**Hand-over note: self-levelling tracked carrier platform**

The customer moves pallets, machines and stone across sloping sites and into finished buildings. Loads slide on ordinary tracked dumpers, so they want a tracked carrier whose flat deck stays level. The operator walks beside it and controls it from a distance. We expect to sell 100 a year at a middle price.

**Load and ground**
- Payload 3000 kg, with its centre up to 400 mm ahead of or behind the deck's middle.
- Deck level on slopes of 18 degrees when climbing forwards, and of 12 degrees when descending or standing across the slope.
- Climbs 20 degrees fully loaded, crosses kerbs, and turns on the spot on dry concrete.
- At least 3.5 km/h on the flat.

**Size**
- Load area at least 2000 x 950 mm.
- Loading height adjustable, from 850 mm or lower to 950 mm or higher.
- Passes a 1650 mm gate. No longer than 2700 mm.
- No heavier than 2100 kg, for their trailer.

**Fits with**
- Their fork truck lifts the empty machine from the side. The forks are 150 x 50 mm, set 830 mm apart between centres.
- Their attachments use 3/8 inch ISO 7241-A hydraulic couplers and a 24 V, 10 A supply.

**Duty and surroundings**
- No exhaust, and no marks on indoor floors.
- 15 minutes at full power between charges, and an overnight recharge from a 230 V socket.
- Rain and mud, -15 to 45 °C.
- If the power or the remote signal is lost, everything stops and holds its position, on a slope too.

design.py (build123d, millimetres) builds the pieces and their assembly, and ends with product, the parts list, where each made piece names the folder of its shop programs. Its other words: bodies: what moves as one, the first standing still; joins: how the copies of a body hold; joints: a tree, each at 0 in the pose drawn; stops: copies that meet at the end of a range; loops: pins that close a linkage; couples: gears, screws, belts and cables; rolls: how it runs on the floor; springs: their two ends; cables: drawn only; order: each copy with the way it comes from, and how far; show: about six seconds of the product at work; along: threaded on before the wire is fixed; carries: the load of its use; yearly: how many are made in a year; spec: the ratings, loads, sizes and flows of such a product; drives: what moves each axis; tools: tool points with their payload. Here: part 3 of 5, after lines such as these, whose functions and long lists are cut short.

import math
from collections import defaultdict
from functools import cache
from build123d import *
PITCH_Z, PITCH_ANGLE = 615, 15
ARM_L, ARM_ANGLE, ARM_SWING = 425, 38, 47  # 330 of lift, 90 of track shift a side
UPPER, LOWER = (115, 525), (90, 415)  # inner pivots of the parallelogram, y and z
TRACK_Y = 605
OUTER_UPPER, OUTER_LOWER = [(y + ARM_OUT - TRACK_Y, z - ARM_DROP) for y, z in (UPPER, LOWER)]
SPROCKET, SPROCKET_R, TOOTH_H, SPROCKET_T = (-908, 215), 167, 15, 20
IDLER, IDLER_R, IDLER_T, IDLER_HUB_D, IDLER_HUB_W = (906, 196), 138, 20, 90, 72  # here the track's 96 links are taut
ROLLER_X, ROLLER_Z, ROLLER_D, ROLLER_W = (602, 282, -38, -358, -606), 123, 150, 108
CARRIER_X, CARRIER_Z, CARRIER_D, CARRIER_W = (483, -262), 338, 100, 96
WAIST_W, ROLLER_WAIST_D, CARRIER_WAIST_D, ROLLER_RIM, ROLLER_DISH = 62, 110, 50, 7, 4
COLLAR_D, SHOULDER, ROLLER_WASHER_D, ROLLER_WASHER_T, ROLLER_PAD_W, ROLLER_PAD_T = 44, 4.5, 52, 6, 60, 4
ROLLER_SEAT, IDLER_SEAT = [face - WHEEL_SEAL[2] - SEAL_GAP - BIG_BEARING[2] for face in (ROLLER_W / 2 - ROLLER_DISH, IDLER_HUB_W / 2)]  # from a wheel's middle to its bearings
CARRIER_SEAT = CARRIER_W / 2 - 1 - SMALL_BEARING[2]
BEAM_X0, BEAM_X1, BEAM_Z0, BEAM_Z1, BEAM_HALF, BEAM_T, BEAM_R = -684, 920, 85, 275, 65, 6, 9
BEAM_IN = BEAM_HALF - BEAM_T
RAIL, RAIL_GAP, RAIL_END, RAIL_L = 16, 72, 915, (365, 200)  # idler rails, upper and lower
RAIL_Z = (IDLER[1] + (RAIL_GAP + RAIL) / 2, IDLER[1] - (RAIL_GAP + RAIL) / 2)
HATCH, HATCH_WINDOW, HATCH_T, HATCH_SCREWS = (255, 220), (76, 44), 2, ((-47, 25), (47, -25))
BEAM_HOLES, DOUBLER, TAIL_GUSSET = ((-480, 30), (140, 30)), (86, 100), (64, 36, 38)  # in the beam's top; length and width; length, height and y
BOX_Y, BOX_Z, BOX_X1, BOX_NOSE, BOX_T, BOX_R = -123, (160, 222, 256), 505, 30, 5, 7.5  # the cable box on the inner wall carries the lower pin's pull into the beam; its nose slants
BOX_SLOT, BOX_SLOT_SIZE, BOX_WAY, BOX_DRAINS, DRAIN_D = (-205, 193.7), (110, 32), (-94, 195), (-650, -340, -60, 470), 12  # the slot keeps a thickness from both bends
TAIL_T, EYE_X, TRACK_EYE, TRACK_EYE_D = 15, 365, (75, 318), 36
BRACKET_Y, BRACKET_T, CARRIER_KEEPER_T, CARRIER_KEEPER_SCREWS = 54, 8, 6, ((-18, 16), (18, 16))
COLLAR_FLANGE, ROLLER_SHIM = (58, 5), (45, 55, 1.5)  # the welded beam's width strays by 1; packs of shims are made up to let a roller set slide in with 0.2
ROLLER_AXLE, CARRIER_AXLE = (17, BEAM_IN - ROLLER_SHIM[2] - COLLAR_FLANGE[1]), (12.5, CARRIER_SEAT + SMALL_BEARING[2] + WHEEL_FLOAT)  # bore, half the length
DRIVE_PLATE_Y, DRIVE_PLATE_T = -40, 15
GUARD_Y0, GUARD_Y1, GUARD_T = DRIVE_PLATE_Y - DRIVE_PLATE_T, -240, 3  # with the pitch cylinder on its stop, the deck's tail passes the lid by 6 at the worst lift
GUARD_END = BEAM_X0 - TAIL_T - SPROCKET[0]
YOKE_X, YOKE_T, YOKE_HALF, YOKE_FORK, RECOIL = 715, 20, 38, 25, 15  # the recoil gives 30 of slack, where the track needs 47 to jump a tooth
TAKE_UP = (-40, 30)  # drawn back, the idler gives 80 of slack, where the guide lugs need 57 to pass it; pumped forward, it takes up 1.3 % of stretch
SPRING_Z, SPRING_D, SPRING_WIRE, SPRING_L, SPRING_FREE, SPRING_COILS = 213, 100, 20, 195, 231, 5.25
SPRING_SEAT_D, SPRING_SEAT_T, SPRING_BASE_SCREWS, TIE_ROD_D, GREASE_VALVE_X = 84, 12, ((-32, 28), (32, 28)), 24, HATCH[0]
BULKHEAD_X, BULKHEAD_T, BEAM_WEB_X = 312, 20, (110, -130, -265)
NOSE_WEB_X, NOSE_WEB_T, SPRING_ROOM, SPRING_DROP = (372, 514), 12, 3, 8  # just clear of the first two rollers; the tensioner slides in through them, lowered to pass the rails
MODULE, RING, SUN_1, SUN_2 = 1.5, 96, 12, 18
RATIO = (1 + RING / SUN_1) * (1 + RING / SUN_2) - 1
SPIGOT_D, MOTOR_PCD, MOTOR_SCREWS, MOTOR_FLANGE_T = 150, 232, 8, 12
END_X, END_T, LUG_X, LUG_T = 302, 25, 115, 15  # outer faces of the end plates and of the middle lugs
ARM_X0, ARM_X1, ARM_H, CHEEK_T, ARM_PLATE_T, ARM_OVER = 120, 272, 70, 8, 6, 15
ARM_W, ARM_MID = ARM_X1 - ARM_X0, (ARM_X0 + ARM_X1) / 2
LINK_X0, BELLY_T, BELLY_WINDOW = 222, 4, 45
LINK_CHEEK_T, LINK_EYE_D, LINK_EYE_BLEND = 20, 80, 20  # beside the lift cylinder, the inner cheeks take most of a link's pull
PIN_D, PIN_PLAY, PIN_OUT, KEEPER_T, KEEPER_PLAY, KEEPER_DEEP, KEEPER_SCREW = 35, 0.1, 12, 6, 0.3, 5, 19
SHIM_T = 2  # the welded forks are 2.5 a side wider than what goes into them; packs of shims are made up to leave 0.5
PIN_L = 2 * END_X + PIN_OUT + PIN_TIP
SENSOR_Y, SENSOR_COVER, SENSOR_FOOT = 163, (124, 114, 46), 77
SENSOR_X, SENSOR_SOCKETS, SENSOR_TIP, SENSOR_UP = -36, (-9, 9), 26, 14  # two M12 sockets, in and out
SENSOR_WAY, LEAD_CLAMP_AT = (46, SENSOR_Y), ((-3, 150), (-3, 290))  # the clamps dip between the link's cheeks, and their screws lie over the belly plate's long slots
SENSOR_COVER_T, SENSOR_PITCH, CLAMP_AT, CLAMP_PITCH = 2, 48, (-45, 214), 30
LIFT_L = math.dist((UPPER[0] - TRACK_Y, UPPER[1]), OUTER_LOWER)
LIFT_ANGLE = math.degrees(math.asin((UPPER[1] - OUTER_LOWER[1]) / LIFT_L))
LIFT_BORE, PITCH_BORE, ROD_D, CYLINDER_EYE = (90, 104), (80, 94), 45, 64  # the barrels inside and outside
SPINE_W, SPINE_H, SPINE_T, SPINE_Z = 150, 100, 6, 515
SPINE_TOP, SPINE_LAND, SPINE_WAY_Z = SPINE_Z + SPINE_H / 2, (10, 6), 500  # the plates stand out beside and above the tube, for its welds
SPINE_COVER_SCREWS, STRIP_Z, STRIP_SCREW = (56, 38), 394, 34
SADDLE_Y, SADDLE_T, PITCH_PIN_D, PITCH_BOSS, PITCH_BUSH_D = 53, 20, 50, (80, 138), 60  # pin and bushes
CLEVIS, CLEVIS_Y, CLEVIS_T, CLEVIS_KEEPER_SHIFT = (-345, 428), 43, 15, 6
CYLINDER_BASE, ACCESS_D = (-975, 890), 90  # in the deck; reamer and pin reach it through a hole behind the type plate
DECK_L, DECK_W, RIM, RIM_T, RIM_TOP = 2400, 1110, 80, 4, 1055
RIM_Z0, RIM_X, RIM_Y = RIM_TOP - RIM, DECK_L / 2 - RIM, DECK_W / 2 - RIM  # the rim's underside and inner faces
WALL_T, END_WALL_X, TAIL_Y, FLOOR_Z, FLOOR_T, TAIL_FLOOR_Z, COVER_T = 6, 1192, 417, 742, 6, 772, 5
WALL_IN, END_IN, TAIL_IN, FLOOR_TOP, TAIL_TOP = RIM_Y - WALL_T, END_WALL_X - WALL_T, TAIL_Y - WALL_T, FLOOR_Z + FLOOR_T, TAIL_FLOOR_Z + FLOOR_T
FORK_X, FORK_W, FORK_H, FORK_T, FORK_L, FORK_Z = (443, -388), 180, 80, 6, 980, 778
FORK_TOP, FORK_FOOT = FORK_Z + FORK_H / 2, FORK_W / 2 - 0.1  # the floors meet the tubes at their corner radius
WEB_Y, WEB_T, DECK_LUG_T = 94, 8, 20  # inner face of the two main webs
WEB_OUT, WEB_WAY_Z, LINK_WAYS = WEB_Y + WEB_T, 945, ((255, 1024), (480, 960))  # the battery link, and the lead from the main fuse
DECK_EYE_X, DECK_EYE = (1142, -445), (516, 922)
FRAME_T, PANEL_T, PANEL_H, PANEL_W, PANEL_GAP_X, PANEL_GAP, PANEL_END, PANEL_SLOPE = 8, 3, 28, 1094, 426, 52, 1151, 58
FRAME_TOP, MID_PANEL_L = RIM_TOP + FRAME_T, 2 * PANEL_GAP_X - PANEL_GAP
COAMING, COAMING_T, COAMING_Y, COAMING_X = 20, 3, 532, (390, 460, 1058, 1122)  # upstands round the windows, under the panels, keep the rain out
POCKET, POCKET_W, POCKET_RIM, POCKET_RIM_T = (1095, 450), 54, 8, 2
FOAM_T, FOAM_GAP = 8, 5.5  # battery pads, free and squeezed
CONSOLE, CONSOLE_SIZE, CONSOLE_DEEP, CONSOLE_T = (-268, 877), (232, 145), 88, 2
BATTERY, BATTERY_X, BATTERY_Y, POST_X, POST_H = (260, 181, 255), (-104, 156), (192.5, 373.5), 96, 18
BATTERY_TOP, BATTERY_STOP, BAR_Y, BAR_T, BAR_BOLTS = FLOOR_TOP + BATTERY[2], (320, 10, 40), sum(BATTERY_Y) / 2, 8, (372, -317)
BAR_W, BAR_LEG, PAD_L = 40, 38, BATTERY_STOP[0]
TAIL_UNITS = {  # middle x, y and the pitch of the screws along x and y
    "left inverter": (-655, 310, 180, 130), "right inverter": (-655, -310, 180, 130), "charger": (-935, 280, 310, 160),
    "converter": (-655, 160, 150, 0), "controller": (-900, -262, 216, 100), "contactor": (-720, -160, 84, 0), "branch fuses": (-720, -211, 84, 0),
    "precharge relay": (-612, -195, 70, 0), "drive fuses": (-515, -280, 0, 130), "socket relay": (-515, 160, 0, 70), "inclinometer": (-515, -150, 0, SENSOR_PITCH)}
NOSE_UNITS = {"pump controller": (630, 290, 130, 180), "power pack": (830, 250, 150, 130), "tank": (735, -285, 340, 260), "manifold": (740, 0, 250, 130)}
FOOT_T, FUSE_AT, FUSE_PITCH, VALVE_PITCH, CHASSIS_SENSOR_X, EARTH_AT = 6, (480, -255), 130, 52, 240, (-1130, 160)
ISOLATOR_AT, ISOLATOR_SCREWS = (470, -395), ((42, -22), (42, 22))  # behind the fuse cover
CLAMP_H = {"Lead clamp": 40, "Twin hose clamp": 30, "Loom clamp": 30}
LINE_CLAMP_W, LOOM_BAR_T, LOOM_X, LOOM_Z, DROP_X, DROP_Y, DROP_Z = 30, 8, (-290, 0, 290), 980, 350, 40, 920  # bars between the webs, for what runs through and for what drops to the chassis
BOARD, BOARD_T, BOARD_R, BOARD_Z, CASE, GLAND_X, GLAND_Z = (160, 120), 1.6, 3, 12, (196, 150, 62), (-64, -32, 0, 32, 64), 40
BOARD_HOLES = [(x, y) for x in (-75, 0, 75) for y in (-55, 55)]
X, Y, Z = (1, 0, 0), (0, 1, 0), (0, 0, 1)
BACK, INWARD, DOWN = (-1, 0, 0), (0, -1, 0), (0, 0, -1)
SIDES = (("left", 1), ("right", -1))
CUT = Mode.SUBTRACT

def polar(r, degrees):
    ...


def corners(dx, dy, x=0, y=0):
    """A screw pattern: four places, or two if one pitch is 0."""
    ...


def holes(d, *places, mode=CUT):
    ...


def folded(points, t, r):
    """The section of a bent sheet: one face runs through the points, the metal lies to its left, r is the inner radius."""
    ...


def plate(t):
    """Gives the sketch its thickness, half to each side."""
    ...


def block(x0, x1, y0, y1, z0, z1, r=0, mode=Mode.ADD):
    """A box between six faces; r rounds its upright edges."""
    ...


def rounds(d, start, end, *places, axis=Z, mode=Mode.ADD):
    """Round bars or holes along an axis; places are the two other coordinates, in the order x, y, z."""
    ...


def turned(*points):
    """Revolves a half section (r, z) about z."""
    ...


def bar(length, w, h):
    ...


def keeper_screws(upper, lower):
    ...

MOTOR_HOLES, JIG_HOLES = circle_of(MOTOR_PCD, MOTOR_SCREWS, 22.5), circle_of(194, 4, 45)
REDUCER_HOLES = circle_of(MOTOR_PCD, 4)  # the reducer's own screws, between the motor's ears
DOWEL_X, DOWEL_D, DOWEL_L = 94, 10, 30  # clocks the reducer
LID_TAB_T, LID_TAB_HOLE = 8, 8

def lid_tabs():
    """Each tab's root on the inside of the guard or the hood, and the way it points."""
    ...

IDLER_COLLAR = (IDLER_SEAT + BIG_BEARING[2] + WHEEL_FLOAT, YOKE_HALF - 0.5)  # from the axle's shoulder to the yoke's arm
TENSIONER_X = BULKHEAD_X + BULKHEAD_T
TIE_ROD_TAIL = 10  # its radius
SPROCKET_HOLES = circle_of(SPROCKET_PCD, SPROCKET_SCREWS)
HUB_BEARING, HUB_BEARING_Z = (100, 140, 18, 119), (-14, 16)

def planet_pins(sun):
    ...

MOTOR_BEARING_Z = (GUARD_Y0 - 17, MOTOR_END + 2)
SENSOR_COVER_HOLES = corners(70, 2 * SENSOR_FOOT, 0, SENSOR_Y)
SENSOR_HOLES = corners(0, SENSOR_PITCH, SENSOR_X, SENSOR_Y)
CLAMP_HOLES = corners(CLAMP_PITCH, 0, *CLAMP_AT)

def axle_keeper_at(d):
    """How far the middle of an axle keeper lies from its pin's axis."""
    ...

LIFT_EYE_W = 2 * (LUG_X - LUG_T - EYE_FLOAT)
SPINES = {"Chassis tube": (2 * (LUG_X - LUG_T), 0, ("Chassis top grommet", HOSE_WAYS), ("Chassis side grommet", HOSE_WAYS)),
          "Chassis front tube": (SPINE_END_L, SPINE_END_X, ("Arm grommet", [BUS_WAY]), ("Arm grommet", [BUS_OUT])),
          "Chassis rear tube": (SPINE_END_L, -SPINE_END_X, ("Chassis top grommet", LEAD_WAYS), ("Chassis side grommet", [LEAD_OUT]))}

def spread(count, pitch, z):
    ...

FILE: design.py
def foot(unit, margin=10):
    dx, dy = unit[2:]
    block(-dx / 2 - margin, dx / 2 + margin, -(dy or 40) / 2 - margin, (dy or 40) / 2 + margin, 0, FOOT_T, 5)
    rounds(6.6, 0, FOOT_T, *corners(dx, dy), mode=CUT)


@cache
def make_battery():
    l, w, h = BATTERY
    with BuildPart() as battery:
        block(-l / 2, l / 2, -w / 2, w / 2, 0, h, 6)
        rounds(22, h, h + POST_H, *corners(2 * POST_X, 0))  # M8 posts under their caps
        rounds(26, h, h + 4, *spread(3, 46, 0))  # cell valves
    return battery.part


@cache
def make_battery_clamp():  # a bridge over two rows, with a foot on each fork pocket
    (front, rear), top = BAR_BOLTS, BATTERY_TOP + FOAM_GAP
    with BuildPart() as clamp:
        with BuildSketch():
            add(folded([(rear - 12, FORK_TOP), (rear + BAR_LEG, FORK_TOP), (rear + BAR_LEG, top), (front - BAR_LEG, top), (front - BAR_LEG, FORK_TOP), (front + 12, FORK_TOP)], BAR_T, 1.5 * BAR_T))
        plate(BAR_W)
        rounds(7.5, FORK_TOP, FORK_TOP + BAR_T, *[(x, 0) for x in BAR_BOLTS], axis=Y, mode=CUT)
    return clamp.part


@cache
def make_battery_pad():
    return bar(PAD_L, BAR_W, FOAM_T)


@cache
def make_earth_stud():  # M6, with ring lug, toothed washer and nut
    with BuildPart() as stud:
        turned((0, 0), (7, 0), (7, 6), (5.5, 6), (5.5, 14), (3, 14), (3, 18), (0, 18))
    return stud.part


@cache
def make_battery_stop():
    return bar(*BATTERY_STOP)


INVERTER_H, INVERTER_POSTS = 78, {"minus": (55, -35), "plus": (55, 35), "phases": (-10, 0), "signal": (-58, 0)}
PHASE_PITCH = 36  # three posts in a row


@cache
def make_inverter():
    with BuildPart() as inverter:
        foot(TAIL_UNITS["left inverter"])
        block(-78, 78, -72, 72, FOOT_T, INVERTER_H - 14, 10)
        rounds(18, 0, INVERTER_H, INVERTER_POSTS["minus"], INVERTER_POSTS["plus"], *[(INVERTER_POSTS["phases"][0], y) for y in (-PHASE_PITCH, 0, PHASE_PITCH)])
        block(-68, -48, -30, 30, FOOT_T, INVERTER_H, 3)  # keyed signal plug
    return inverter.part


@cache
def make_charger():
    with BuildPart() as charger:
        foot(TAIL_UNITS["charger"])
        block(-142, 142, -90, 90, FOOT_T, 110, 6)
        for y in range(-72, 73, 24):
            block(-130, 130, y - 2, y + 2, 110, 128)
        rounds(44, -165, -142, (0, 70), axis=X)  # mains inlet, behind the tail door
    return charger.part


@cache
def make_converter():
    with BuildPart() as converter:
        foot(TAIL_UNITS["converter"])
        block(-64, 64, -30, 30, FOOT_T, 50, 4)
    return converter.part


@cache
def make_contactor():
    with BuildPart() as contactor:
        foot(TAIL_UNITS["contactor"], 8)
        block(-32, 32, -26, 26, FOOT_T, 88, 8)
        rounds(16, 88, 104, *corners(36, 0))
    return contactor.part


@cache
def make_main_fuse():
    with BuildPart() as fuse:
        foot((0, 0, FUSE_PITCH, 0), 8)
        block(-52, 52, -18, 18, FOOT_T, 32, 4)
        rounds(16, 32, 48, *corners(70, 0))
    return fuse.part


ISOLATOR_POSTS = ((0, -10, 108), (10, 36, 48))


@cache
def make_battery_isolator():  # its handle looks along -y
    with BuildPart() as isolator:
        block(-30, 50, -30, 48, 0, FOOT_T, 5)
        block(-30, 30, -30, 18, FOOT_T, 92, 5)
        block(-30, 30, 10, 48, FOOT_T, 32, 5)
        rounds(48, -40, -30, (0, 64), axis=Y)
        block(-7, 7, -62, -40, 40, 88, 3)
        for x, y, top in ISOLATOR_POSTS:
            rounds(16, FOOT_T, top, (x, y))
        rounds(6.6, 0, FOOT_T, *ISOLATOR_SCREWS, mode=CUT)
    return isolator.part


DRIVE_POSTS, DRIVE_POST_H = {"feed": (-14, 40), "right": (14, -40), "left": (14, 0), "pump": (14, 40)}, 60


@cache
def make_drive_fuses():
    with BuildPart() as fuses:
        block(-28, 28, -75, 75, 0, FOOT_T, 5)
        block(-28, 28, -56, 56, FOOT_T, DRIVE_POST_H - 16, 4)
        rounds(16, FOOT_T, DRIVE_POST_H, *DRIVE_POSTS.values())
        rounds(6.6, 0, FOOT_T, *corners(*TAIL_UNITS["drive fuses"][2:]), mode=CUT)
    return fuses.part


RELAY_H = 50


@cache
def make_relay_box():
    with BuildPart() as relay:
        block(-43, 43, -20, 20, 0, FOOT_T, 5)
        block(-26, 26, -20, 20, FOOT_T, RELAY_H, 4)
        rounds(6.6, 0, FOOT_T, *corners(*TAIL_UNITS["precharge relay"][2:]), mode=CUT)
    return relay.part


BRANCH_POSTS, BRANCH_H = spread(3, 22, 0), 42


@cache
def make_branch_fuses():
    with BuildPart() as fuses:
        block(-50, 50, -16, 16, 0, FOOT_T, 4)
        block(-32, 32, -15, 15, FOOT_T, BRANCH_H - 12, 3)
        rounds(12, FOOT_T, BRANCH_H, *BRANCH_POSTS)
        rounds(6.6, 0, FOOT_T, *corners(*TAIL_UNITS["branch fuses"][2:]), mode=CUT)
    return fuses.part


PUMP_Z, HOSE_END = 90, 45  # a crimped end is stiff for so long
PRESSURE_PORT, SUCTION_PORT = (-20, -65, PUMP_Z + 77), (25, -100, PUMP_Z + 130)
PUMP_ENTRY, PUMP_ENTRY_PITCH = (-28, 95, PUMP_Z + 75), 22  # three cores go into the side of the terminal box


@cache
def make_power_pack():
    with BuildPart() as pack:
        foot(NOSE_UNITS["power pack"])
        block(-45, 45, -60, 60, FOOT_T, 40)
        rounds(130, -30, 195, (0, PUMP_Z), axis=Y)
        block(-28, 28, 60, 130, PUMP_Z, PUMP_Z + 90, 4)  # terminal box
        rounds(110, -42, -30, (0, PUMP_Z), axis=Y)
        block(-42, 42, -125, -42, PUMP_Z - 48, PUMP_Z + 48, 6)  # gear pump
        for (x, y, z), d in ((PRESSURE_PORT, 22), (SUCTION_PORT, 28)):  # elbows: the pressure hose leaves forward, the suction hose toward the tank
            rounds(d, PUMP_Z, z + d / 2, (x, y))
        rounds(20, PRESSURE_PORT[0], PRESSURE_PORT[0] + HOSE_END, PRESSURE_PORT[1:], axis=X)
        rounds(26, SUCTION_PORT[1] - HOSE_END, SUCTION_PORT[1], SUCTION_PORT[::2], axis=Y)
    return pack.part


TANK_H, TANK_PORT_Z, FILTER_AT, SUCTION_AT = 190, SUCTION_PORT[2], (100, 15), (120, 110)


@cache
def make_oil_tank():
    with BuildPart() as tank:
        foot(NOSE_UNITS["tank"])
        block(-158, 158, -160, 160, 0, TANK_H, 14)
        block(-155, 155, -157, 157, FOOT_T, TANK_H - 3, 11, CUT)
        rounds(80, TANK_H, TANK_H + 55, FILTER_AT)  # return filter
        rounds(20, FILTER_AT[0], FILTER_AT[0] + 40 + HOSE_END, (FILTER_AT[1], TANK_PORT_Z), axis=X)
        rounds(56, TANK_H, TANK_H + 40, (0, -80))  # filler with breather
        rounds(28, TANK_H, TANK_PORT_Z + 14, SUCTION_AT)  # suction elbow
        rounds(26, SUCTION_AT[1], SUCTION_AT[1] + HOSE_END, (SUCTION_AT[0], TANK_PORT_Z), axis=Y)
    return tank.part

VALVE_X, MANIFOLD_H, MANIFOLD_PORTS = [x for x, _ in spread(4, VALVE_PITCH, 0)], 100, (50, 82)
WORK_PORT_Y, WORK_PORT_Z = {1: 36, -1: 2}, [MANIFOLD_H + 25 + 22 * k for k in range(4)]
COIL_Y, COIL_D, COIL_H = -36, 40, 46
COIL_Z = (MANIFOLD_H + 4, MANIFOLD_H + 6 + COIL_H)


@cache
def make_valve_manifold():  # its cartridges stand upright, so that coils, nuts and overrides are reached from above
    valves, top = [(x, COIL_Y) for x in VALVE_X], COIL_Z[1] + COIL_H
    with BuildPart() as manifold:
        foot(NOSE_UNITS["manifold"])
        block(-114, 114, -60, 60, 0, MANIFOLD_H, 3)
        rounds(26, MANIFOLD_H, top + 10, *valves)  # each stem with its nut
        rounds(10, top, top + 16, *valves)  # manual override
        for z in COIL_Z:  # two coils a section, each with its plug
            rounds(COIL_D, z, z + COIL_H, *valves)
            for x in VALVE_X:
                block(x - 9, x + 9, COIL_Y - COIL_D / 2 - 14, COIL_Y, z + 14, z + 32, 2)
        for x, z in zip(VALVE_X, WORK_PORT_Z):  # G3/8 work ports, with elbows that rise in steps and their hoses' ends
            rounds(22, MANIFOLD_H, z + 11, *[(x, y) for y in WORK_PORT_Y.values()])
            rounds(20, x - HOSE_END, x, *[(y, z) for y in WORK_PORT_Y.values()], axis=X)
        rounds(24, 114, 130, *[(0, z) for z in MANIFOLD_PORTS], axis=X)  # tank and pump ports, with their hoses' ends
        rounds(20, 130, 130 + HOSE_END, *[(0, z) for z in MANIFOLD_PORTS], axis=X)
    return manifold.part


CASE_SCREWS = corners(CASE[0] - 16, CASE[1] - 16)


@cache
def make_controller_case():
    l, w, h = CASE
    with BuildPart() as case:
        foot(TAIL_UNITS["controller"], 8)
        block(-l / 2, l / 2, -w / 2, w / 2, 0, h, 8)
        block(4 - l / 2, l / 2 - 4, 4 - w / 2, w / 2 - 4, FOOT_T, h, 4, CUT)
        rounds(12, FOOT_T, h, *CASE_SCREWS)
        rounds(7, FOOT_T, BOARD_Z, *BOARD_HOLES)
        rounds(4, h - 14, h, *CASE_SCREWS, mode=CUT)
        rounds(3, BOARD_Z - 8, BOARD_Z, *BOARD_HOLES, mode=CUT)
        rounds(20, -w, w, *[(x, GLAND_Z) for x in GLAND_X], axis=Y, mode=CUT)
    return case.part


@cache
def make_controller_lid():
    with BuildPart() as lid:
        block(-CASE[0] / 2, CASE[0] / 2, -CASE[1] / 2, CASE[1] / 2, 0, 4, 8)
        rounds(4.5, 0, 4, *CASE_SCREWS, mode=CUT)
    return lid.part


@cache
def make_cable_gland():
    with BuildPart() as gland:
        with BuildSketch():
            RegularPolygon(12, 6, major_radius=False)
        extrude(amount=5)
        turned((0, -8), (10, -8), (10, 5), (11.5, 5), (11.5, 16), (8, 20), (0, 20))
        rounds(13, -8, 20, mode=CUT)
    return gland.part


@cache
def make_controller_board():
    with BuildPart() as board:
        with BuildSketch():
            RectangleRounded(*BOARD, BOARD_R)
            holes(3.2, *BOARD_HOLES)
        extrude(amount=BOARD_T)
    return board.part


# ================================================================ standard parts
CAP_HEADS = {3: (5.5, 2.5), 4: (7, 3), 5: (8.5, 4), 6: (10, 5), 8: (13, 6), 10: (16, 8), 12: (18, 10)}  # ISO 4762: head, key
BUTTON_HEADS = {4: (7.6, 2.2, 2.5), 5: (9.5, 2.75, 3), 6: (10.5, 3.3, 4), 8: (14, 4.4, 5)}  # ISO 7380: head, height, key
HEXAGONS = {8: (13, 5.3), 12: (18, 7.5), 16: (24, 10), 20: (30, 12.5), 24: (36, 15)}  # ISO 4017: flats, head


def hexagon(flats, z0, z1, mode=Mode.ADD):
    with BuildSketch(Plane.XY.offset(z0), mode=Mode.PRIVATE) as section:
        RegularPolygon(flats / 2, 6, major_radius=False)
    extrude(section.sketch, z1 - z0, dir=Z, mode=mode)


@cache
def make_cap_screw(d, length):
    head, key = CAP_HEADS[d]
    with BuildPart() as screw:
        turned((0, -length), (d / 2, -length), (d / 2, 0), (head / 2, 0), (head / 2, 0.9 * d), (head / 2 - 0.1 * d, d), (0, d))
        hexagon(key, 0.45 * d, d, CUT)
    return screw.part


@cache
def make_button_screw(d, length):
    head, height, key = BUTTON_HEADS[d]
    with BuildPart() as screw:
        turned((0, -length), (d / 2, -length), (d / 2, 0), (head / 2, 0), (head / 2, 0.15 * height), (0.38 * head, 0.65 * height), (0.62 * key, height), (0, height))
        hexagon(key, 0.4 * height, height, CUT)
    return screw.part


@cache
def make_hex_bolt(d, length):
    with BuildPart() as bolt:
        rounds(d, -length, 0)
        hexagon(HEXAGONS[d][0], 0, HEXAGONS[d][1])
    return bolt.part


@cache
def make_nut(d, height, insert=0):
    with BuildPart() as nut:
        hexagon(HEXAGONS[d][0], 0, height)
        rounds(0.9 * HEXAGONS[d][0], 0, height + insert)
        rounds(d, 0, height + insert, mode=CUT)
    return nut.part


@cache
def make_dowel_pin():
    r = (DOWEL_D + 0.01) / 2  # m6
    with BuildPart() as dowel:
        turned((0, 0), (r - 0.5, 0), (r, 2), (r, DOWEL_L - 0.5), (r - 0.5, DOWEL_L), (0, DOWEL_L))
    return dowel.part


@cache
def make_grease_nipple():  # DIN 71412 A
    with BuildPart() as nipple:
        turned((0, -5.5), (4, -5.5), (4, 0), (3, 0), (3, 3), (2.45, 4.4), (2.45, 5.8), (3.25, 6.8), (3.25, 7.9), (1.6, 10.5), (0, 10.5))
        hexagon(9, 0, 3)
    return nipple.part


@cache
def make_flush_nipple():  # DIN 3405 A
    with BuildPart() as nipple:
        rounds(8, -5.5, 0)
        hexagon(9, 0, 3)
        rounds(5, 1.5, 3, mode=CUT)
    return nipple.part


# ================================================================ links, and the order of assembly
PLACES, BODIES, JOINS, ORDER = defaultdict(list), defaultdict(list, chassis=[]), [], []
JOINTS, LOOPS, COUPLES, STOPS, SPRINGS, DRIVES = [], [], [], [], [], []
ORIGIN = (0, 0, 0)
LOCKED, LAMP_SCREW = ", thread lock", "Cap screw M4x16"  # the tracks shake every screw; thread lock would crack the lamps
UPRIGHT, LEVEL, ALONG, ACROSS = {"x": X, "z": Z}, {"x": X, "y": Y}, {"x": X, "y": Z}, {"x": Y, "y": Z}  # how a piece stands, or a plate lies


def times(way, k):
    return tuple(k * v for v in way)


class Link:
    """A body, with the coordinates that its pieces are placed in. On the right side, y is mirrored."""

    def __init__(self, body, place=Location(), side=1):
        self.body, self.place, self.side = body, place, side

    def other(self, body):
        return Link(body, self.place, self.side)

    def point(self, p):
        return [round(v, 4) for v in (self.place * Pos(p[0], self.side * p[1], p[2])).position]

    def way(self, v):
        return [round(c, 6) for c in (Location(ORIGIN, self.place.orientation) * Pos(v[0], self.side * v[1], v[2])).position]

    def at(self, origin=ORIGIN, **axes):
        """A place, from two of its three axes."""
        x, y, z = (Vector(v[0], self.side * v[1], v[2]) if (v := axes.get(k)) else None for k in "xyz")
        plane = Plane((origin[0], self.side * origin[1], origin[2]), x_dir=y.cross(z) if x is None else x, z_dir=x.cross(y) if z is None else z)
        return self.place * plane.location

    def copy(self, piece, origin=ORIGIN, **axes):
        if piece.startswith(("Cap screw", "Button screw")) and piece != LAMP_SCREW:
            piece += LOCKED
        PLACES[piece].append(self.at(origin, **(axes or UPRIGHT)))
        BODIES[self.body].append(f"{piece}-{len(PLACES[piece])}")
        return BODIES[self.body][-1]


class Group:
    """What is put together aside. A move is a way and a length, from the piece's place outward."""

    def __init__(self, name, link, *first):
        self.name, self.link, self.steps = name, link, []
        if first:
            self.steps.append({"put": list(first)})

    def put(self, what, *moves, link=None):
        if isinstance(what, Group):
            ORDER.append({"group": what.name, "steps": what.steps})
        step = {"put": ["@" + what.name] if isinstance(what, Group) else [what] if isinstance(what, str) else what}
        ways = [((link or self.link).way(way), length) for way, length in zip(moves[::2], moves[1::2])]
        if len(ways) == 1:
            step |= {"from": ways[0][0], "travel": ways[0][1]}
        elif ways:
            step["path"] = [list(times(*move)) for move in ways]
        self.steps.append(step)
        return what

    def fix(self, kind, copy, way, length, *others):
        JOINS.extend([other, copy, kind] for other in others)
        return self.put(copy, way, length)

    def weld(self, copy, way, length, *others):  # MIG fillet welds
        return self.fix("weld", copy, way, length, *others)

    def screws(self, piece, places, way, length, link=None):
        link, across = link or self.link, Y if way in (X, BACK) else X
        return self.put([link.copy(piece, p, z=way, x=across) for p in places], way, length, link=link)


def hinge(name, on, moves, at, axis, **more):
    JOINTS.append({"name": name, "type": "hinge", "on": on.body, "moves": moves.body, "at": on.point(at), "axis": list(axis), **more})


def bearing(fixed, turning, size, at, way):
    """The two rings of a bearing that stands on at and reaches along way."""
    return [link.copy(f"Bearing {size} {name} ring", at, z=way, x=X) for link, name in ((fixed, "inner"), (turning, "outer"))]


def wheel_on_axle(group, frame, wheel, rim, axle_name, centre, seat, size, seal=None):
    """Presses two bearings into a wheel, against its shoulders, and the seals after them; the axle slides in."""
    x, z = centre
    for s in (1, -1):
        rings = group.put(bearing(frame, wheel, size, (x, s * seat, z), times(Y, s)), times(Y, s), 50)
        JOINS.append([rings[1], rim, "press"])
    shaft = group.put(frame.copy(axle_name, (x, 0, z), z=Y, x=X), INWARD, 150)
    for s in (1, -1) if seal else ():
        group.fix("press", wheel.copy(seal[0], (x, s * (seal[1] - 0.5), z), z=times(Y, -s), x=X), times(Y, s), 40, rim)
    hinge(wheel.body, frame, wheel, (x, 0, z), Y)
    return shaft


# ---------------------------------------------------------------- a track unit
def track_frame(name, track):
    wall = {s * track.side: track.copy(f"{half.title()} beam half") for half, s in SIDES}  # 1 the outer, -1 the inner
    beam, inner = wall.values(), wall[-1]
    frame = Group(f"{name} track frame", track, wall[1])
    frame.weld(inner, INWARD, 20, wall[1])
    frame.weld(track.copy("Tensioner seat", (BULKHEAD_X + BULKHEAD_T / 2, 0, 0), **ACROSS), DOWN, 200, *beam)
    for piece, places in (("Beam web", BEAM_WEB_X), ("Nose web", NOSE_WEB_X)):
        for x in places:
            frame.weld(track.copy(piece, (x, 0, 0), **ACROSS), DOWN, 200, *beam)
    for piece, length, z in zip(("Upper rail", "Lower rail"), RAIL_L, RAIL_Z):
        for s in (1, -1):
            frame.weld(track.copy(piece, (RAIL_END - length / 2, s * (BEAM_IN - RAIL / 2), z)), DOWN, 180, wall[s])
    frame.weld(track.copy("Nose plate", (0, 0, BEAM_Z1 + BRACKET_T / 2)), Z, 20, *beam)
    box = frame.weld(track.copy(f"{name.title()} cable box"), INWARD, 20, inner)
    corner = Vector(BOX_X1, BOX_Y) + Vector(polar(BOX_T / 2, -BOX_NOSE))
    frame.weld(track.copy("Box cap", tuple(corner), x=(*polar(1, 90 - BOX_NOSE), 0), y=Z), INWARD, 70, box, inner)
    tail = frame.weld(track.copy("Tail plate", (BEAM_X0 - TAIL_T / 2, 0, 0), **ACROSS), BACK, 20, *beam, box)
    doubler = frame.weld(track.copy("Beam doubler", (0, 0, BEAM_Z1 + BRACKET_T / 2)), Z, 100, *beam, tail)
    frame.weld(track.copy("Tail gusset", (BEAM_X0, TAIL_GUSSET[2], BEAM_Z1 + BRACKET_T), **ALONG), Z, 100, doubler, tail)
    frame.weld(track.copy("Track eye", (EYE_X, 0, 0), **ACROSS), Z, 130, *beam)
    for e in (1, -1):
        frame.weld(track.copy("Track middle lug", (e * (LUG_X - LUG_T / 2), 0, 0), **ACROSS), INWARD, 200, inner, box)
        frame.weld(track.copy("Track pivot plate", (e * (END_X - END_T / 2), 0, 0), **ACROSS), INWARD, 200, inner, box)
    for x in CARRIER_X:
        for s in (1, -1):
            frame.weld(track.copy("Carrier bracket", (x, s * BRACKET_Y, CARRIER_Z), **ALONG), Z, 100, wall[s])
    x, z = SPROCKET
    drive = frame.weld(track.copy("Drive plate", (x, DRIVE_PLATE_Y - DRIVE_PLATE_T / 2, z), **ALONG), BACK, 20, tail)
    guard = {s: frame.weld(track.copy("Guard half", (x, (GUARD_Y0 + GUARD_Y1) / 2, z), x=X, y=times(Z, s)), INWARD, 200, drive, tail) for s in (1, -1)}
    JOINS.append([guard[1], guard[-1], "weld"])
    hood = frame.weld(track.copy("Guard hood", (x, (BOX_Y + GUARD_Y1) / 2, z), **ALONG), INWARD, 130, tail, box)
    for root, way in lid_tabs():
        on = hood if root.X > GUARD_END else guard[1 if root.Y > 0 else -1]
        frame.weld(track.copy("Lid tab", (x + root.X, GUARD_Y1 + LID_TAB_T / 2, z + root.Y), x=(way.X, 0, way.Y), z=Y), INWARD, 20, on)
    dowel = track.copy("Dowel pin", (x + DOWEL_X, GUARD_Y0 + DOWEL_L, z), z=INWARD, x=X)  # after painting; its chamfer finds the reducer
    frame.fix("press", dowel, Y, 30, drive)
    return frame


def fit_idler(name, unit, track):
    cage, yoke, wheel, (x, z) = track.other(f"{name} tensioner"), track.other(f"{name} yoke"), track.other(f"{name} idler"), IDLER
    seat, axes = (TENSIONER_X, 0, SPRING_Z), {"z": X, "x": Y}
    spring_ends = [(TENSIONER_X + SPRING_SEAT_T + along, 0, SPRING_Z) for along in (0, SPRING_L)]
    cylinder, ram = cage.copy("Tensioner cylinder", seat, **axes), yoke.copy("Tensioner ram", seat, **axes)
    tensioner = Group(f"{name} tensioner set", track, cylinder, ram)
    spring = tensioner.put(track.copy("Recoil spring", spring_ends[0], z=X, x=Z), BACK, 320)
    base = tensioner.put(track.copy("Spring base", seat, z=X, y=Z), BACK, 120)
    nut = tensioner.put(cage.copy("Nut M24", seat, z=BACK, x=Z), BACK, 110)
    unit.put(tensioner, DOWN, SPRING_DROP, X, 700)
    unit.screws("Grease valve", [(GREASE_VALVE_X, TIE_ROD_TAIL, SPRING_Z)], Y, 80, cage)
    unit.screws("Cap screw M8x30", [(BULKHEAD_X, y, SPRING_Z + up) for y, up in SPRING_BASE_SCREWS], BACK, 35)
    bridge = yoke.copy("Yoke bridge", (YOKE_X + YOKE_T / 2, 0, 0), **ACROSS)
    fork = Group(f"{name} idler yoke", yoke, bridge)
    for s in (1, -1):
        fork.weld(yoke.copy("Yoke arm", (x, s * (YOKE_HALF + YOKE_T / 2), z), **ALONG), times(Y, s), 20, bridge)
    unit.put(fork, X, 250)
    unit.screws("Cap screw M12x40", [(YOKE_X + YOKE_T, 0, SPRING_Z)], X, 250, yoke)
    slide = {"type": "slide", "at": track.point((YOKE_X, 0, SPRING_Z)), "axis": list(X)}
    JOINTS.append({"name": f"{name} recoil", "on": track.body, "moves": cage.body, "range": [-RECOIL, 0], **slide})
    JOINTS.append({"name": f"{name} take-up", "on": cage.body, "moves": yoke.body, "range": list(TAKE_UP), "holds_by": [cylinder, ram], **slide})  # set by the grease behind the ram
    STOPS.extend({"joint": f"{name} recoil", "at": end, "between": [part, base]} for end, part in ((-RECOIL, cylinder), (0, nut)))
    STOPS.extend({"joint": f"{name} take-up", "at": end, "between": [ram, cylinder]} for end in TAKE_UP)
    SPRINGS.append({"copy": spring, "from": [track.body, track.point(spring_ends[0])], "to": [cage.body, track.point(spring_ends[1])]})
    hub = wheel.copy("Idler hub", (x, 0, z), z=Y, x=X)
    idler = Group(f"{name} idler wheel", wheel, hub)
    disc = idler.weld(wheel.copy("Idler disc", (x, 0, z), **ALONG), Y, 60, hub)
    shaft = wheel_on_axle(idler, yoke, wheel, hub, "Idler axle", IDLER, IDLER_SEAT, 22206, ("Idler seal", IDLER_HUB_W / 2))
    for s in (1, -1):
        idler.fix("press", yoke.copy("Idler collar", (x, s * IDLER_COLLAR[0], z), z=times(Y, s), x=X), times(Y, s), 40, shaft)
    unit.put(idler, X, 200)
    return {wheel.body: disc}


def fit_rollers(name, unit, track):
    wheels, grip = {}, BEAM_HALF + ROLLER_PAD_T + ROLLER_WASHER_T
    for k, x in enumerate(ROLLER_X, 1):
        wheel = track.other(f"{name} roller {k}")
        rim = wheels[wheel.body] = wheel.copy("Track roller", (x, 0, ROLLER_Z), z=Y, x=X)
        roller_set = Group(f"{name} roller set {k}", track, rim)
        wheel_on_axle(roller_set, track, wheel, rim, "Roller axle", (x, ROLLER_Z), ROLLER_SEAT, 22206, ("Roller seal", ROLLER_W / 2 - ROLLER_DISH))
        for s in (1, -1):
            for piece in ("Roller collar", "Roller shim"):
                roller_set.screws(piece, [(x, s * (BEAM_IN - ROLLER_SHIM[2]), ROLLER_Z)], times(Y, s), 30)
            roller_set.put(track.copy("Roller pad", (x, s * (BEAM_HALF + ROLLER_PAD_T / 2), ROLLER_Z), **ALONG), times(Y, s), 20)
            roller_set.screws("Roller washer", [(x, s * (BEAM_HALF + ROLLER_PAD_T), ROLLER_Z)], times(Y, s), 20)
        roller_set.screws("Hex bolt M16x180", [(x, -grip, ROLLER_Z)], INWARD, 190)
        roller_set.screws("Nut M16", [(x, grip, ROLLER_Z)], Y, 40)
        unit.put(roller_set, DOWN, 130)  # into the open slots with its nut slack; 120 N m then clamps washers, pads, walls, shims, collars and axle
    face = BRACKET_Y + BRACKET_T / 2
    for k, x in enumerate(CARRIER_X, 1):
        wheel = track.other(f"{name} carrier {k}")
        rim = wheels[wheel.body] = wheel.copy("Carrier roller", (x, 0, CARRIER_Z), z=Y, x=X)
        roller_set = Group(f"{name} carrier set {k}", track, rim)
        wheel_on_axle(roller_set, track, wheel, rim, "Carrier axle", (x, CARRIER_Z), CARRIER_SEAT, 6204)
        for s in (1, -1):
            roller_set.screws("Carrier shim", [(x, s * CARRIER_AXLE[1], CARRIER_Z)], times(Y, s), 20)
        unit.put(roller_set, Z, 100)
        unit.put(track.copy("Hex bolt M12x140", (x, face, CARRIER_Z), z=Y, x=Z), Y, 170)
        unit.screws("Nut M12", [(x, -face, CARRIER_Z)], INWARD, 40)
        unit.put(track.copy("Carrier keeper", (x, face + CARRIER_KEEPER_T / 2, CARRIER_Z), **ALONG), Y, 60)
        unit.screws("Cap screw M6x12", [(x + dx, face + CARRIER_KEEPER_T, CARRIER_Z + dz) for dx, dz in CARRIER_KEEPER_SCREWS], Y, 60)
    return wheels


def fit_drive(name, unit, track):
    hub, rotor, carrier = (track.other(f"{name} {body}") for body in ("sprocket", "rotor", "planet carrier"))

    def on_axis(link, piece, along=0, across=(0, 0)):
        return link.copy(piece, (SPROCKET[0] + across[0], along, SPROCKET[1] - track.side * across[1]), z=Y, x=X)

    def round_axis(places, y):
        return [(SPROCKET[0] + dx, y, SPROCKET[1] + dz) for dx, dz in places]

    housing, cap, sun = on_axis(hub, "Reducer hub"), on_axis(hub, "Reducer cap"), on_axis(rotor, "Reducer sun shaft")
    fast = [on_axis(carrier, "Reducer fast planet", 0, p) for p in planet_pins(SUN_1)]
    unit.put([on_axis(track, "Reducer spindle"), on_axis(track, "Reducer face seal"), housing, cap, sun, on_axis(carrier, "Reducer carrier"), *fast,
              *[on_axis(track, "Reducer slow planet", 0, p) for p in planet_pins(SUN_2)],
              *[on_axis(link, f"Reducer bearing {ring} ring", y) for y in HUB_BEARING_Z for link, ring in ((track, "inner"), (hub, "outer"))]], Y, 200)
    unit.screws("Cap screw M12x30", round_axis(REDUCER_HOLES, GUARD_Y0), INWARD, 240)
    sprocket = unit.put(hub.copy("Sprocket", (SPROCKET[0], 0, SPROCKET[1]), **ALONG), Y, 150)
    unit.screws("Cap screw M10x30", round_axis(SPROCKET_HOLES, SPROCKET_T / 2), Y, 150, hub)
    stator, shaft = on_axis(track, "Motor stator"), on_axis(rotor, "Motor rotor")
    unit.put([on_axis(track, "Motor housing"), stator, shaft, on_axis(track, "Motor brake"), on_axis(rotor, "Motor brake disc"), on_axis(track, "Motor encoder"), on_axis(rotor, "Motor encoder ring"),
              *[on_axis(link, f"Motor bearing {ring} ring", y) for y in MOTOR_BEARING_Z for link, ring in ((rotor, "inner"), (track, "outer"))]], INWARD, 240)
    unit.screws("Cap screw M12x40", round_axis(MOTOR_HOLES, GUARD_Y0 - MOTOR_FLANGE_T), INWARD, 240)
    unit.put(track.copy("Guard lid", (SPROCKET[0], GUARD_Y1 - GUARD_T / 2, SPROCKET[1]), **ALONG), INWARD, 20)
    unit.screws("Button screw M6x12", round_axis([tuple(root + way * LID_TAB_HOLE)[:2] for root, way in lid_tabs()], GUARD_Y1 - GUARD_T), INWARD, 20)
    for joint, link in ((f"{name} drive", hub), (rotor.body, rotor), (carrier.body, carrier)):
        hinge(joint, track, link, (SPROCKET[0], 0, SPROCKET[1]), Y)
    COUPLES.append({"follows": rotor.body, "drive": f"{name} drive", "ratio": -RATIO, "between": [sun, cap], "unit": True})
    COUPLES.append({"follows": carrier.body, "drive": f"{name} drive", "ratio": -RING / SUN_2, "between": [fast[0], housing], "unit": True})
    # The motor gives 40 N m up to 1250 rpm (x 56 x 0.94 = 2100 N m, which climbs 25 degrees loaded at 1.5 km/h), and 5.3 kW from there to 3550 rpm (750 N m at 4.2 km/h).
    DRIVES.append({"joint": f"{name} drive", "by": [stator, shaft], "rated": 2100, "peak": 3000, "speed": 380, "brake": True})
    return sprocket


def track_unit(name, track):
    unit = Group(f"{name} track unit", track)
    unit.put(track_frame(name, track))
    unit.put(track.copy("Tail plate grommet", (BEAM_X0 - TAIL_T / 2, *BOX_WAY), z=X, x=Y), BACK, 40, INWARD, 200)
    unit.put(track.copy("Slot grommet", (BOX_SLOT[0], BOX_Y + BOX_T / 2, BOX_SLOT[1]), **ALONG), INWARD, 120)
    wheels = fit_idler(name, unit, track) | fit_rollers(name, unit, track)
    sprocket = fit_drive(name, unit, track)
    unit.put(track.copy("Hatch cover", (HATCH[0], BEAM_HALF + HATCH_T / 2, HATCH[1]), **ALONG), Y, 60)
    unit.screws("Button screw M5x8", [(HATCH[0] + x, BEAM_HALF + HATCH_T, HATCH[1] + z) for x, z in HATCH_SCREWS], Y, 60)
    belt = track.copy("Rubber track", (SPROCKET[0], 0, SPROCKET[1]), **ALONG)
    unit.steps.append({"put": [belt], "in_place": "wound"})  # endless: it is levered over the sprocket and the retracted idler, then pumped taut
    COUPLES.extend({"follows": joint, "drive": f"{name} drive", "between": [rim, sprocket], "belt": belt} for joint, rim in wheels.items())
    return unit


# ---------------------------------------------------------------- arms, links and lift cylinders
def press_bushes(group, link, bosses):
    for (e, y), boss_copy in bosses.items():
        for s in (1, -1):
            group.fix("press", link.copy("Arm bush", (e * ARM_MID + s * ARM_W / 2, y, 0), z=times(X, s), x=Y), times(X, s), 40, boss_copy)


def box_beam(group, link, e, x0, bottom, top, floor=None):
    """Two cheeks with a plate between them below and above, and a boss through each end. A third cheek stands on the floor."""
    middle, level = e * (x0 + ARM_X1) / 2, (ARM_H - ARM_PLATE_T) / 2
    third = [group.weld(link.copy("Link cheek", (e * (ARM_X0 + LINK_CHEEK_T / 2), 0, 0), **ACROSS), Z, 20, floor)] if floor else []
    inner = group.weld(link.copy("Arm cheek", (e * (x0 + CHEEK_T / 2), 0, 0), **ACROSS), times(X, e), 20, *([floor] if floor else []))
    plates = [group.weld(link.copy(piece, (middle, 0, s * level), **LEVEL), times(X, e), 20, inner) for piece, s in ((bottom, -1), (top, 1))]
    outer = group.weld(link.copy("Arm cheek", (e * (ARM_X1 - CHEEK_T / 2), 0, 0), **ACROSS), times(X, e), 20, *plates)
    return {(e, y): group.weld(link.copy("Arm boss", (e * ARM_MID, y, 0), z=X, x=Y), times(X, e), 170, *third, inner, outer) for y in (0, ARM_L)}


def upper_arm(arm, e):
    group, top = Group(arm.body + " set", arm), ARM_H / 2
    press_bushes(group, arm, box_beam(group, arm, e, ARM_X0, "Arm bottom", "Front arm top" if e > 0 else "Rear arm top"))
    if e > 0:
        for s in (1, -1):
            group.screws("Arm grommet", [(ARM_MID + SENSOR_WAY[0], SENSOR_WAY[1], s * (top - ARM_PLATE_T / 2))], times(Z, s), 20)
        group.put(arm.copy("Angle sensor", (ARM_MID + SENSOR_X, SENSOR_Y, top), y=X, z=Z), Z, 20)
        group.screws("Cap screw M5x12", [(ARM_MID + x, y, top + FOOT_T) for x, y in SENSOR_HOLES], Z, 40)
        for piece, aside in zip(("Straight plug", "Terminating plug" if arm.side > 0 else "Straight plug"), SENSOR_SOCKETS):  # the bus ends on the left arm
            group.screws(piece, [(ARM_MID + SENSOR_X + SENSOR_TIP, SENSOR_Y + aside, top + SENSOR_UP)], X, 10)
        group.put(arm.copy("Sensor cover", (ARM_MID, SENSOR_Y, top + SENSOR_COVER[2])), Z, 40)
        group.screws("Button screw M5x8", [(ARM_MID + x, y, top + SENSOR_COVER_T) for x, y in SENSOR_COVER_HOLES], Z, 60)
    else:
        group.put(arm.copy("Hose clamp", (CLAMP_AT[0] - ARM_MID, CLAMP_AT[1], top)), Z, 20)
        group.screws("Cap screw M6x30", [(x - ARM_MID, y, top + 24) for x, y in CLAMP_HOLES], Z, 50)
        for x, y in LEAD_CLAMP_AT:
            group.put(arm.copy("Lead clamp", (x - ARM_MID, y, -top), y=X, z=DOWN), DOWN, 20)
        group.screws("Cap screw M6x50", [(x - ARM_MID, y, -top - CLAMP_H["Lead clamp"]) for x, y in LEAD_CLAMP_AT], DOWN, 50)
    return group


def lower_link(link):
    belly = link.copy("Belly plate", (0, 0, (BELLY_T - ARM_H) / 2), **LEVEL)
    group = Group(link.body + " set", link, belly)
    press_bushes(group, link, {key: copy for e in (1, -1) for key, copy in box_beam(group, link, e, LINK_X0, "Link strip", "Link strip", belly).items()})
    return group


def cylinder(kind, name, barrel_link, length):
    """A cylinder with its holding valve, as bought; its rod is a body of its own."""
    rod_link = barrel_link.other(f"{name} rod")
    parts = [link.copy(f"{kind} {piece}", y=Y, z=Z) for link, piece in ((barrel_link, "barrel"), (rod_link, "rod"))]
    JOINTS.append({"name": f"{name} stroke", "type": "slide", "on": barrel_link.body, "moves": rod_link.body, "at": barrel_link.point((0, length, 0)), "axis": barrel_link.way(Y)})
    return parts


def pin_pair(group, link, upper, lower, out):
    """The shims, two arm pins, which go in from the front, and the keeper that lies in both."""
    way = tuple((Vector(0, *upper) - Vector(0, *lower)).normalized())
    for at, s, aside in ((upper, -1, Z), (lower, 1, (0, *polar(1, -90 - ARM_ANGLE)))):
        group.put([link.copy("Arm shim", (e * x, *at), z=times(X, e), x=Y) for e in (1, -1) for x in (LUG_X, END_X - END_T - SHIM_T)], aside, 80, link=link)
        pin_set = Group(f"pin set {len(PLACES['Arm pin']) + 1}", link, link.copy("Arm pin", (END_X, *at), z=X, x=times(way, s)))
        pin_set.screws("Flush nipple", [(END_X + PIN_OUT, *at)], X, 10)
        pin_set.screws("Grease nipple", [(END_X + PIN_OUT - PIN_L, *at)], BACK, 10)
        group.put(pin_set, X, 1500, link=link)
    middle = (Vector(END_X + KEEPER_T / 2, *upper) + Vector(END_X + KEEPER_T / 2, *lower)) / 2
    group.put(link.copy("Twin keeper", tuple(middle), x=way, z=X), (0, out * way[2], -out * way[1]), 60, X, 1000, link=link)
    group.screws("Cap screw M8x20", [(END_X + KEEPER_T, *p) for p in keeper_screws(upper, lower)], X, 1000, link)


def cross_pin(group, link, piece, d, length, at, screw, *moves, keeper_shift=0):
    """A pin along y whose keeper lies above it, on the face at at."""
    x, y, z = at
    pin_set = Group(piece.lower() + " set", link, link.copy(piece, at, z=Y, x=Z))
    pin_set.screws("Grease nipple", [(x, y + PIN_OUT - length, z)], INWARD, 10)
    group.put(pin_set, Y, length + 20, *moves, link=link)
    x, z = x + keeper_shift, z + axle_keeper_at(d)
    group.put(link.copy("Axle keeper", (x, y + KEEPER_T / 2, z), **ALONG), Z, 8, Y, 30, *moves, link=link)
    group.put([link.copy(screw, (sx, y + KEEPER_T, sz), z=Y, x=X) for sx, sz in corners(2 * KEEPER_SCREW, 0, x, z)], Y, 40, *moves, link=link)


def tilt_sensor(group, link, at, e):
    """A sensor whose sockets look along x (e = 1) or against it, with two plugs that turn upward."""
    x, y, z = at
    group.put(link.copy("Angle sensor", at, y=times(X, e), z=Z), Z, 150)
    group.screws("Cap screw M5x12", [(*p, z + FOOT_T) for p in corners(0, SENSOR_PITCH, x, y)], Z, 150)
    group.put([link.copy("Angled plug", (x + e * SENSOR_TIP, y + aside, z + SENSOR_UP), z=times(X, e), x=Z) for aside in SENSOR_SOCKETS], times(X, e), 7, Z, 150)


# ---------------------------------------------------------------- chassis
def chassis_frame(chassis):
    middle, front, rear = tubes = [chassis.copy(piece, (x, 0, SPINE_Z)) for piece, (_, x, _, _) in SPINES.items()]
    frame = Group("chassis frame", chassis, middle)
    lugs, ends = [], {}
    for e, spine in ((1, front), (-1, rear)):
        lugs.append(frame.weld(chassis.copy("Chassis middle lug", (e * (LUG_X - LUG_T / 2), 0, 0), **ACROSS), times(X, e), 20, middle))
        frame.weld(spine, times(X, e), 20, lugs[-1])
        ends[e] = frame.weld(chassis.copy("Chassis end plate", (e * (END_X - END_T / 2), 0, 0), **ACROSS), times(X, e), 20, spine)
    saddles = [frame.weld(chassis.copy("Saddle", (0, s * SADDLE_Y, 0), **ALONG), Z, 150, *tubes, *lugs) for s in (1, -1)]
    boss_copy = frame.weld(chassis.copy("Pitch boss", (0, 0, PITCH_Z), z=Y, x=X), Y, 230, *saddles)
    for s in (1, -1):
        frame.weld(chassis.copy("Clevis lug", (0, s * CLEVIS_Y, 0), **ALONG), BACK, 20, ends[-1])
    for s in (1, -1):
        frame.fix("press", chassis.copy("Pitch bush", (0, s * PITCH_BOSS[1] / 2, PITCH_Z), z=times(Y, s), x=X), times(Y, s), 130, boss_copy)
    for _, _, (top, top_ways), (side, side_ways) in SPINES.values():
        frame.screws(top, [(x, 0, SPINE_TOP - SPINE_T / 2) for x in top_ways], Z, 150)
        for s in (1, -1):
            frame.screws(side, [(x, s * (SPINE_W - SPINE_T) / 2, SPINE_WAY_Z) for x in side_ways], times(Y, s), 100)
    tilt_sensor(frame, chassis, (CHASSIS_SENSOR_X, 0, SPINE_TOP), -1)
    frame.put(chassis.copy("Chassis cover", (END_X + GUARD_T / 2, 0, SPINE_Z), **ACROSS), X, 20)
    frame.screws("Button screw M6x12", [(END_X + GUARD_T, y, z) for y, z in corners(2 * SPINE_COVER_SCREWS[0], 2 * SPINE_COVER_SCREWS[1], 0, SPINE_Z)], X, 20)
    frame.put(chassis.copy("Wear strip", (END_X + KEEPER_T / 2, 0, STRIP_Z), **ACROSS), X, 20)
    frame.screws("Cap screw M8x20", [(END_X + KEEPER_T, y, z) for y, z in corners(2 * STRIP_SCREW, 0, 0, STRIP_Z)], X, 30)
    return frame

def fit_side(machine, name, s):
    def swung(body, pivot, angle):
        return Link(f"{name} {body}", Pos(0, s * pivot[0], pivot[1]) * Rot(-s * angle, 0, 0), s)

    chassis, track, axis = Link("chassis", side=s), Link(f"{name} track", Pos(0, s * TRACK_Y, 0), s), times(X, s)
    front, rear, link, barrel_link = swung("front arm", UPPER, ARM_ANGLE), swung("rear arm", UPPER, ARM_ANGLE), swung("link", LOWER, ARM_ANGLE), swung("lift barrel", UPPER, LIFT_ANGLE)
    hinge(f"{name} lift", chassis, front, (ARM_MID, *UPPER), axis, range=[0, ARM_SWING])
    hinge(f"{name} track pivot", front, track, (ARM_MID, ARM_L, 0), axis)
    for moves, x, pivot in ((rear, -ARM_MID, UPPER), (link, 0, LOWER), (barrel_link, 0, UPPER)):
        hinge(moves.body + " pivot", chassis, moves, (x, *pivot), axis)
    parts = cylinder("Lift", f"{name} lift", barrel_link, LIFT_L)
    LOOPS.extend({"between": [body, track.body], "at": track.point((x, *pivot)), "axis": list(X)}
                 for body, x, pivot in ((rear.body, -ARM_MID, OUTER_UPPER), (link.body, 0, OUTER_LOWER), (f"{name} lift rod", 0, OUTER_LOWER)))
    # Bore 90 on a lever of 90 to 113: 220 bar, and 250 at the relief, at the least lever. The loaded deck takes 122 bar, and 220 with the pins' friction if the tracks skid inward on dry concrete (0.8).
    DRIVES.append({"joint": f"{name} lift", "by": parts, "rated": 12500, "peak": 14200, "speed": 10, "brake": True})
    machine.put(lower_link(link), Y, 200, link=chassis)
    eyes = ((barrel_link, 0, "Grease nipple", 1), (barrel_link.other(f"{name} lift rod"), LIFT_L, "Flush nipple", -1))
    bushes = [(on.copy("Lift bush", (e * LIFT_EYE_W / 2, y, 0), z=times(X, e), x=Y), part) for (on, y, _, _), part in zip(eyes, parts) for e in (1, -1)]
    JOINS.extend([*pair, "press"] for pair in bushes)
    lift = Group(f"{name} lift cylinder", barrel_link, *parts, *[copy for copy, _ in bushes])
    for on, y, nipple, up in eyes:
        lift.screws(nipple, [(0, y, up * (CYLINDER_EYE / 2 + 1))], times(Z, up), 10, on)
    machine.put(lift, Y, 600, link=chassis)
    for arm, e in ((front, 1), (rear, -1)):
        machine.put(upper_arm(arm, e), Y, 600, link=chassis)
    pin_pair(machine, chassis, UPPER, LOWER, 1)
    machine.put(track_unit(name, track), Y, 400, link=chassis)
    pin_pair(machine, track, OUTER_UPPER, OUTER_LOWER, -1)
    return {"chassis": chassis, "track": track, "arm": front, "barrel": barrel_link}


# ---------------------------------------------------------------- deck
def deck_frame(deck):
    halves = [Link(deck.body, deck.place, s) for _, s in SIDES]
    webs = [half.copy("Main web", (0, WEB_Y + WEB_T / 2, 0), **ALONG) for half in halves]
    frame = Group("deck frame", deck, webs[0])
    forks = [frame.weld(deck.copy("Fork pocket", (x, 0, FORK_Z), x=way, z=Z), DOWN, 100, webs[0]) for x, way in zip(FORK_X, (Y, INWARD))]
    frame.weld(webs[1], Z, 350, *forks)
    for web, (_, s) in zip(webs, SIDES):
        frame.weld(deck.copy("Deck lug", (0, s * (WEB_Y - DECK_LUG_T / 2), 0), **ALONG), DOWN, 200, web)
        frame.weld(deck.copy("Cylinder lug", (CYLINDER_BASE[0], s * (WEB_Y - DECK_LUG_T / 2), CYLINDER_BASE[1]), **ALONG), DOWN, 200, web)
    for clamp, x, z in (*(("Loom clamp", x, LOOM_Z) for x in LOOM_X), ("Twin hose clamp", DROP_X, DROP_Z), ("Lead clamp", -DROP_X, DROP_Z)):
        frame.weld(deck.copy("Loom bar", (x, 0, z - (CLAMP_H[clamp] + LOOM_BAR_T) / 2)), Z, 200, *webs)
    middle = frame.weld(deck.copy("Middle floor", (0, 0, FLOOR_Z + FLOOR_T / 2)), DOWN, 200, *webs, *forks)
    tail = frame.weld(deck.copy("Tail floor", (0, 0, TAIL_FLOOR_Z + FLOOR_T / 2)), DOWN, 220, *webs, forks[1])
    frame.weld(deck.copy("Earth stud", (*EARTH_AT, TAIL_TOP)), Z, 20, tail)
    nose = frame.weld(deck.copy("Nose floor"), DOWN, 300, *webs, forks[0])
    front = frame.weld(deck.copy("Front wall", (END_WALL_X - WALL_T / 2, 0, 0), **ACROSS), X, 20, *webs)
    rear = frame.weld(deck.copy("Rear wall", (WALL_T / 2 - END_WALL_X, 0, 0), **ACROSS), BACK, 20, *webs, tail)
    frame.weld(deck.copy("Console", (CONSOLE_DEEP - END_IN, *CONSOLE), z=X, x=Y), Z, 250, rear)
    rims, stops, walls = [], {}, {}
    for half, web, (name, s) in zip(halves, webs, SIDES):
        out = times(Y, s)
        bulkheads = [frame.weld(half.copy("Deck bulkhead", (e * PANEL_GAP_X, 0, 0), **ACROSS), Z, 250, web, fork) for e, fork in zip((1, -1), forks)]
        for x, e, room in zip(BATTERY_X, (-1, 1), (FOAM_GAP, 0)):
            stops[s, e] = frame.weld(half.copy("Battery stop", (x + e * (room + (BATTERY[0] + BATTERY_STOP[1]) / 2), BAR_Y, FLOOR_TOP + BATTERY_STOP[2] / 2), x=Y, z=Z), Z, 350, middle)
        tail_wall_copy = frame.weld(half.copy(f"{name.title()} tail wall", (0, TAIL_Y - WALL_T / 2, 0), **ALONG), out, 100, tail, rear)
        frame.weld(half.copy("Tail skid", (0, (TAIL_IN + WEB_OUT) / 2, 0), **ALONG), DOWN, 220, tail_wall_copy, tail)
        step = frame.weld(half.copy("Step plate", (0, (WALL_IN + TAIL_Y) / 2, 0), **ALONG), out, 100, tail_wall_copy)
        wall = walls[s] = frame.weld(half.copy(f"{name.title()} wall", (0, RIM_Y - WALL_T / 2, 0), **ALONG), out, 40, *forks, *bulkheads, middle, nose, front, step)
        rims.append(frame.weld(half.copy("Side rim", (0, RIM_Y + RIM / 2, RIM_TOP - RIM / 2), y=Y, z=Z), out, 20, wall))
        for x in DECK_EYE_X:
            frame.weld(half.copy("Deck eye", (x, 0, 0), **ACROSS), out, 100, wall, rims[-1])
    ends = [frame.weld(deck.copy("End rim", (e * (RIM_X + RIM / 2), 0, RIM_TOP - RIM / 2), y=times(X, e), z=Z), times(X, e), 100, *rims, wall) for e, wall in ((1, front), (-1, rear))]
    top = frame.weld(deck.copy("Top frame", (0, 0, RIM_TOP + FRAME_T / 2)), Z, 20, *rims, *ends, *webs)
    for piece, e in (("Middle coaming", 1), ("End coaming", 1), ("End coaming", -1)):
        pair = [frame.weld(half.copy(piece, (0, 0, FRAME_TOP + COAMING / 2), x=times(X, e), y=Y), Z, 30, top) for half in halves]
        JOINS.append([*pair, "weld"])
    for x, y in corners(2 * POCKET[0], 2 * POCKET[1]):
        frame.weld(deck.copy("Lashing pocket", (x, y, FRAME_TOP), x=X if x > 0 else BACK, z=Z), Z, 20, top)
    for half, (_, s) in zip(halves, SIDES):  # after painting: pads behind and beside the batteries take up their play and the frame's
        behind = BATTERY_X[0] - BATTERY[0] / 2 - FOAM_GAP + FOAM_T / 2
        frame.fix("glue", half.copy("Battery pad", (behind, BAR_Y, FLOOR_TOP + BAR_W / 2), **ACROSS), Z, 350, stops[s, -1])
        frame.fix("glue", half.copy("Battery pad", (sum(BATTERY_X) / 2, WALL_IN - FOAM_T / 2, FLOOR_TOP + BATTERY[2] / 2), **ALONG), Z, 250, walls[s])
    return frame
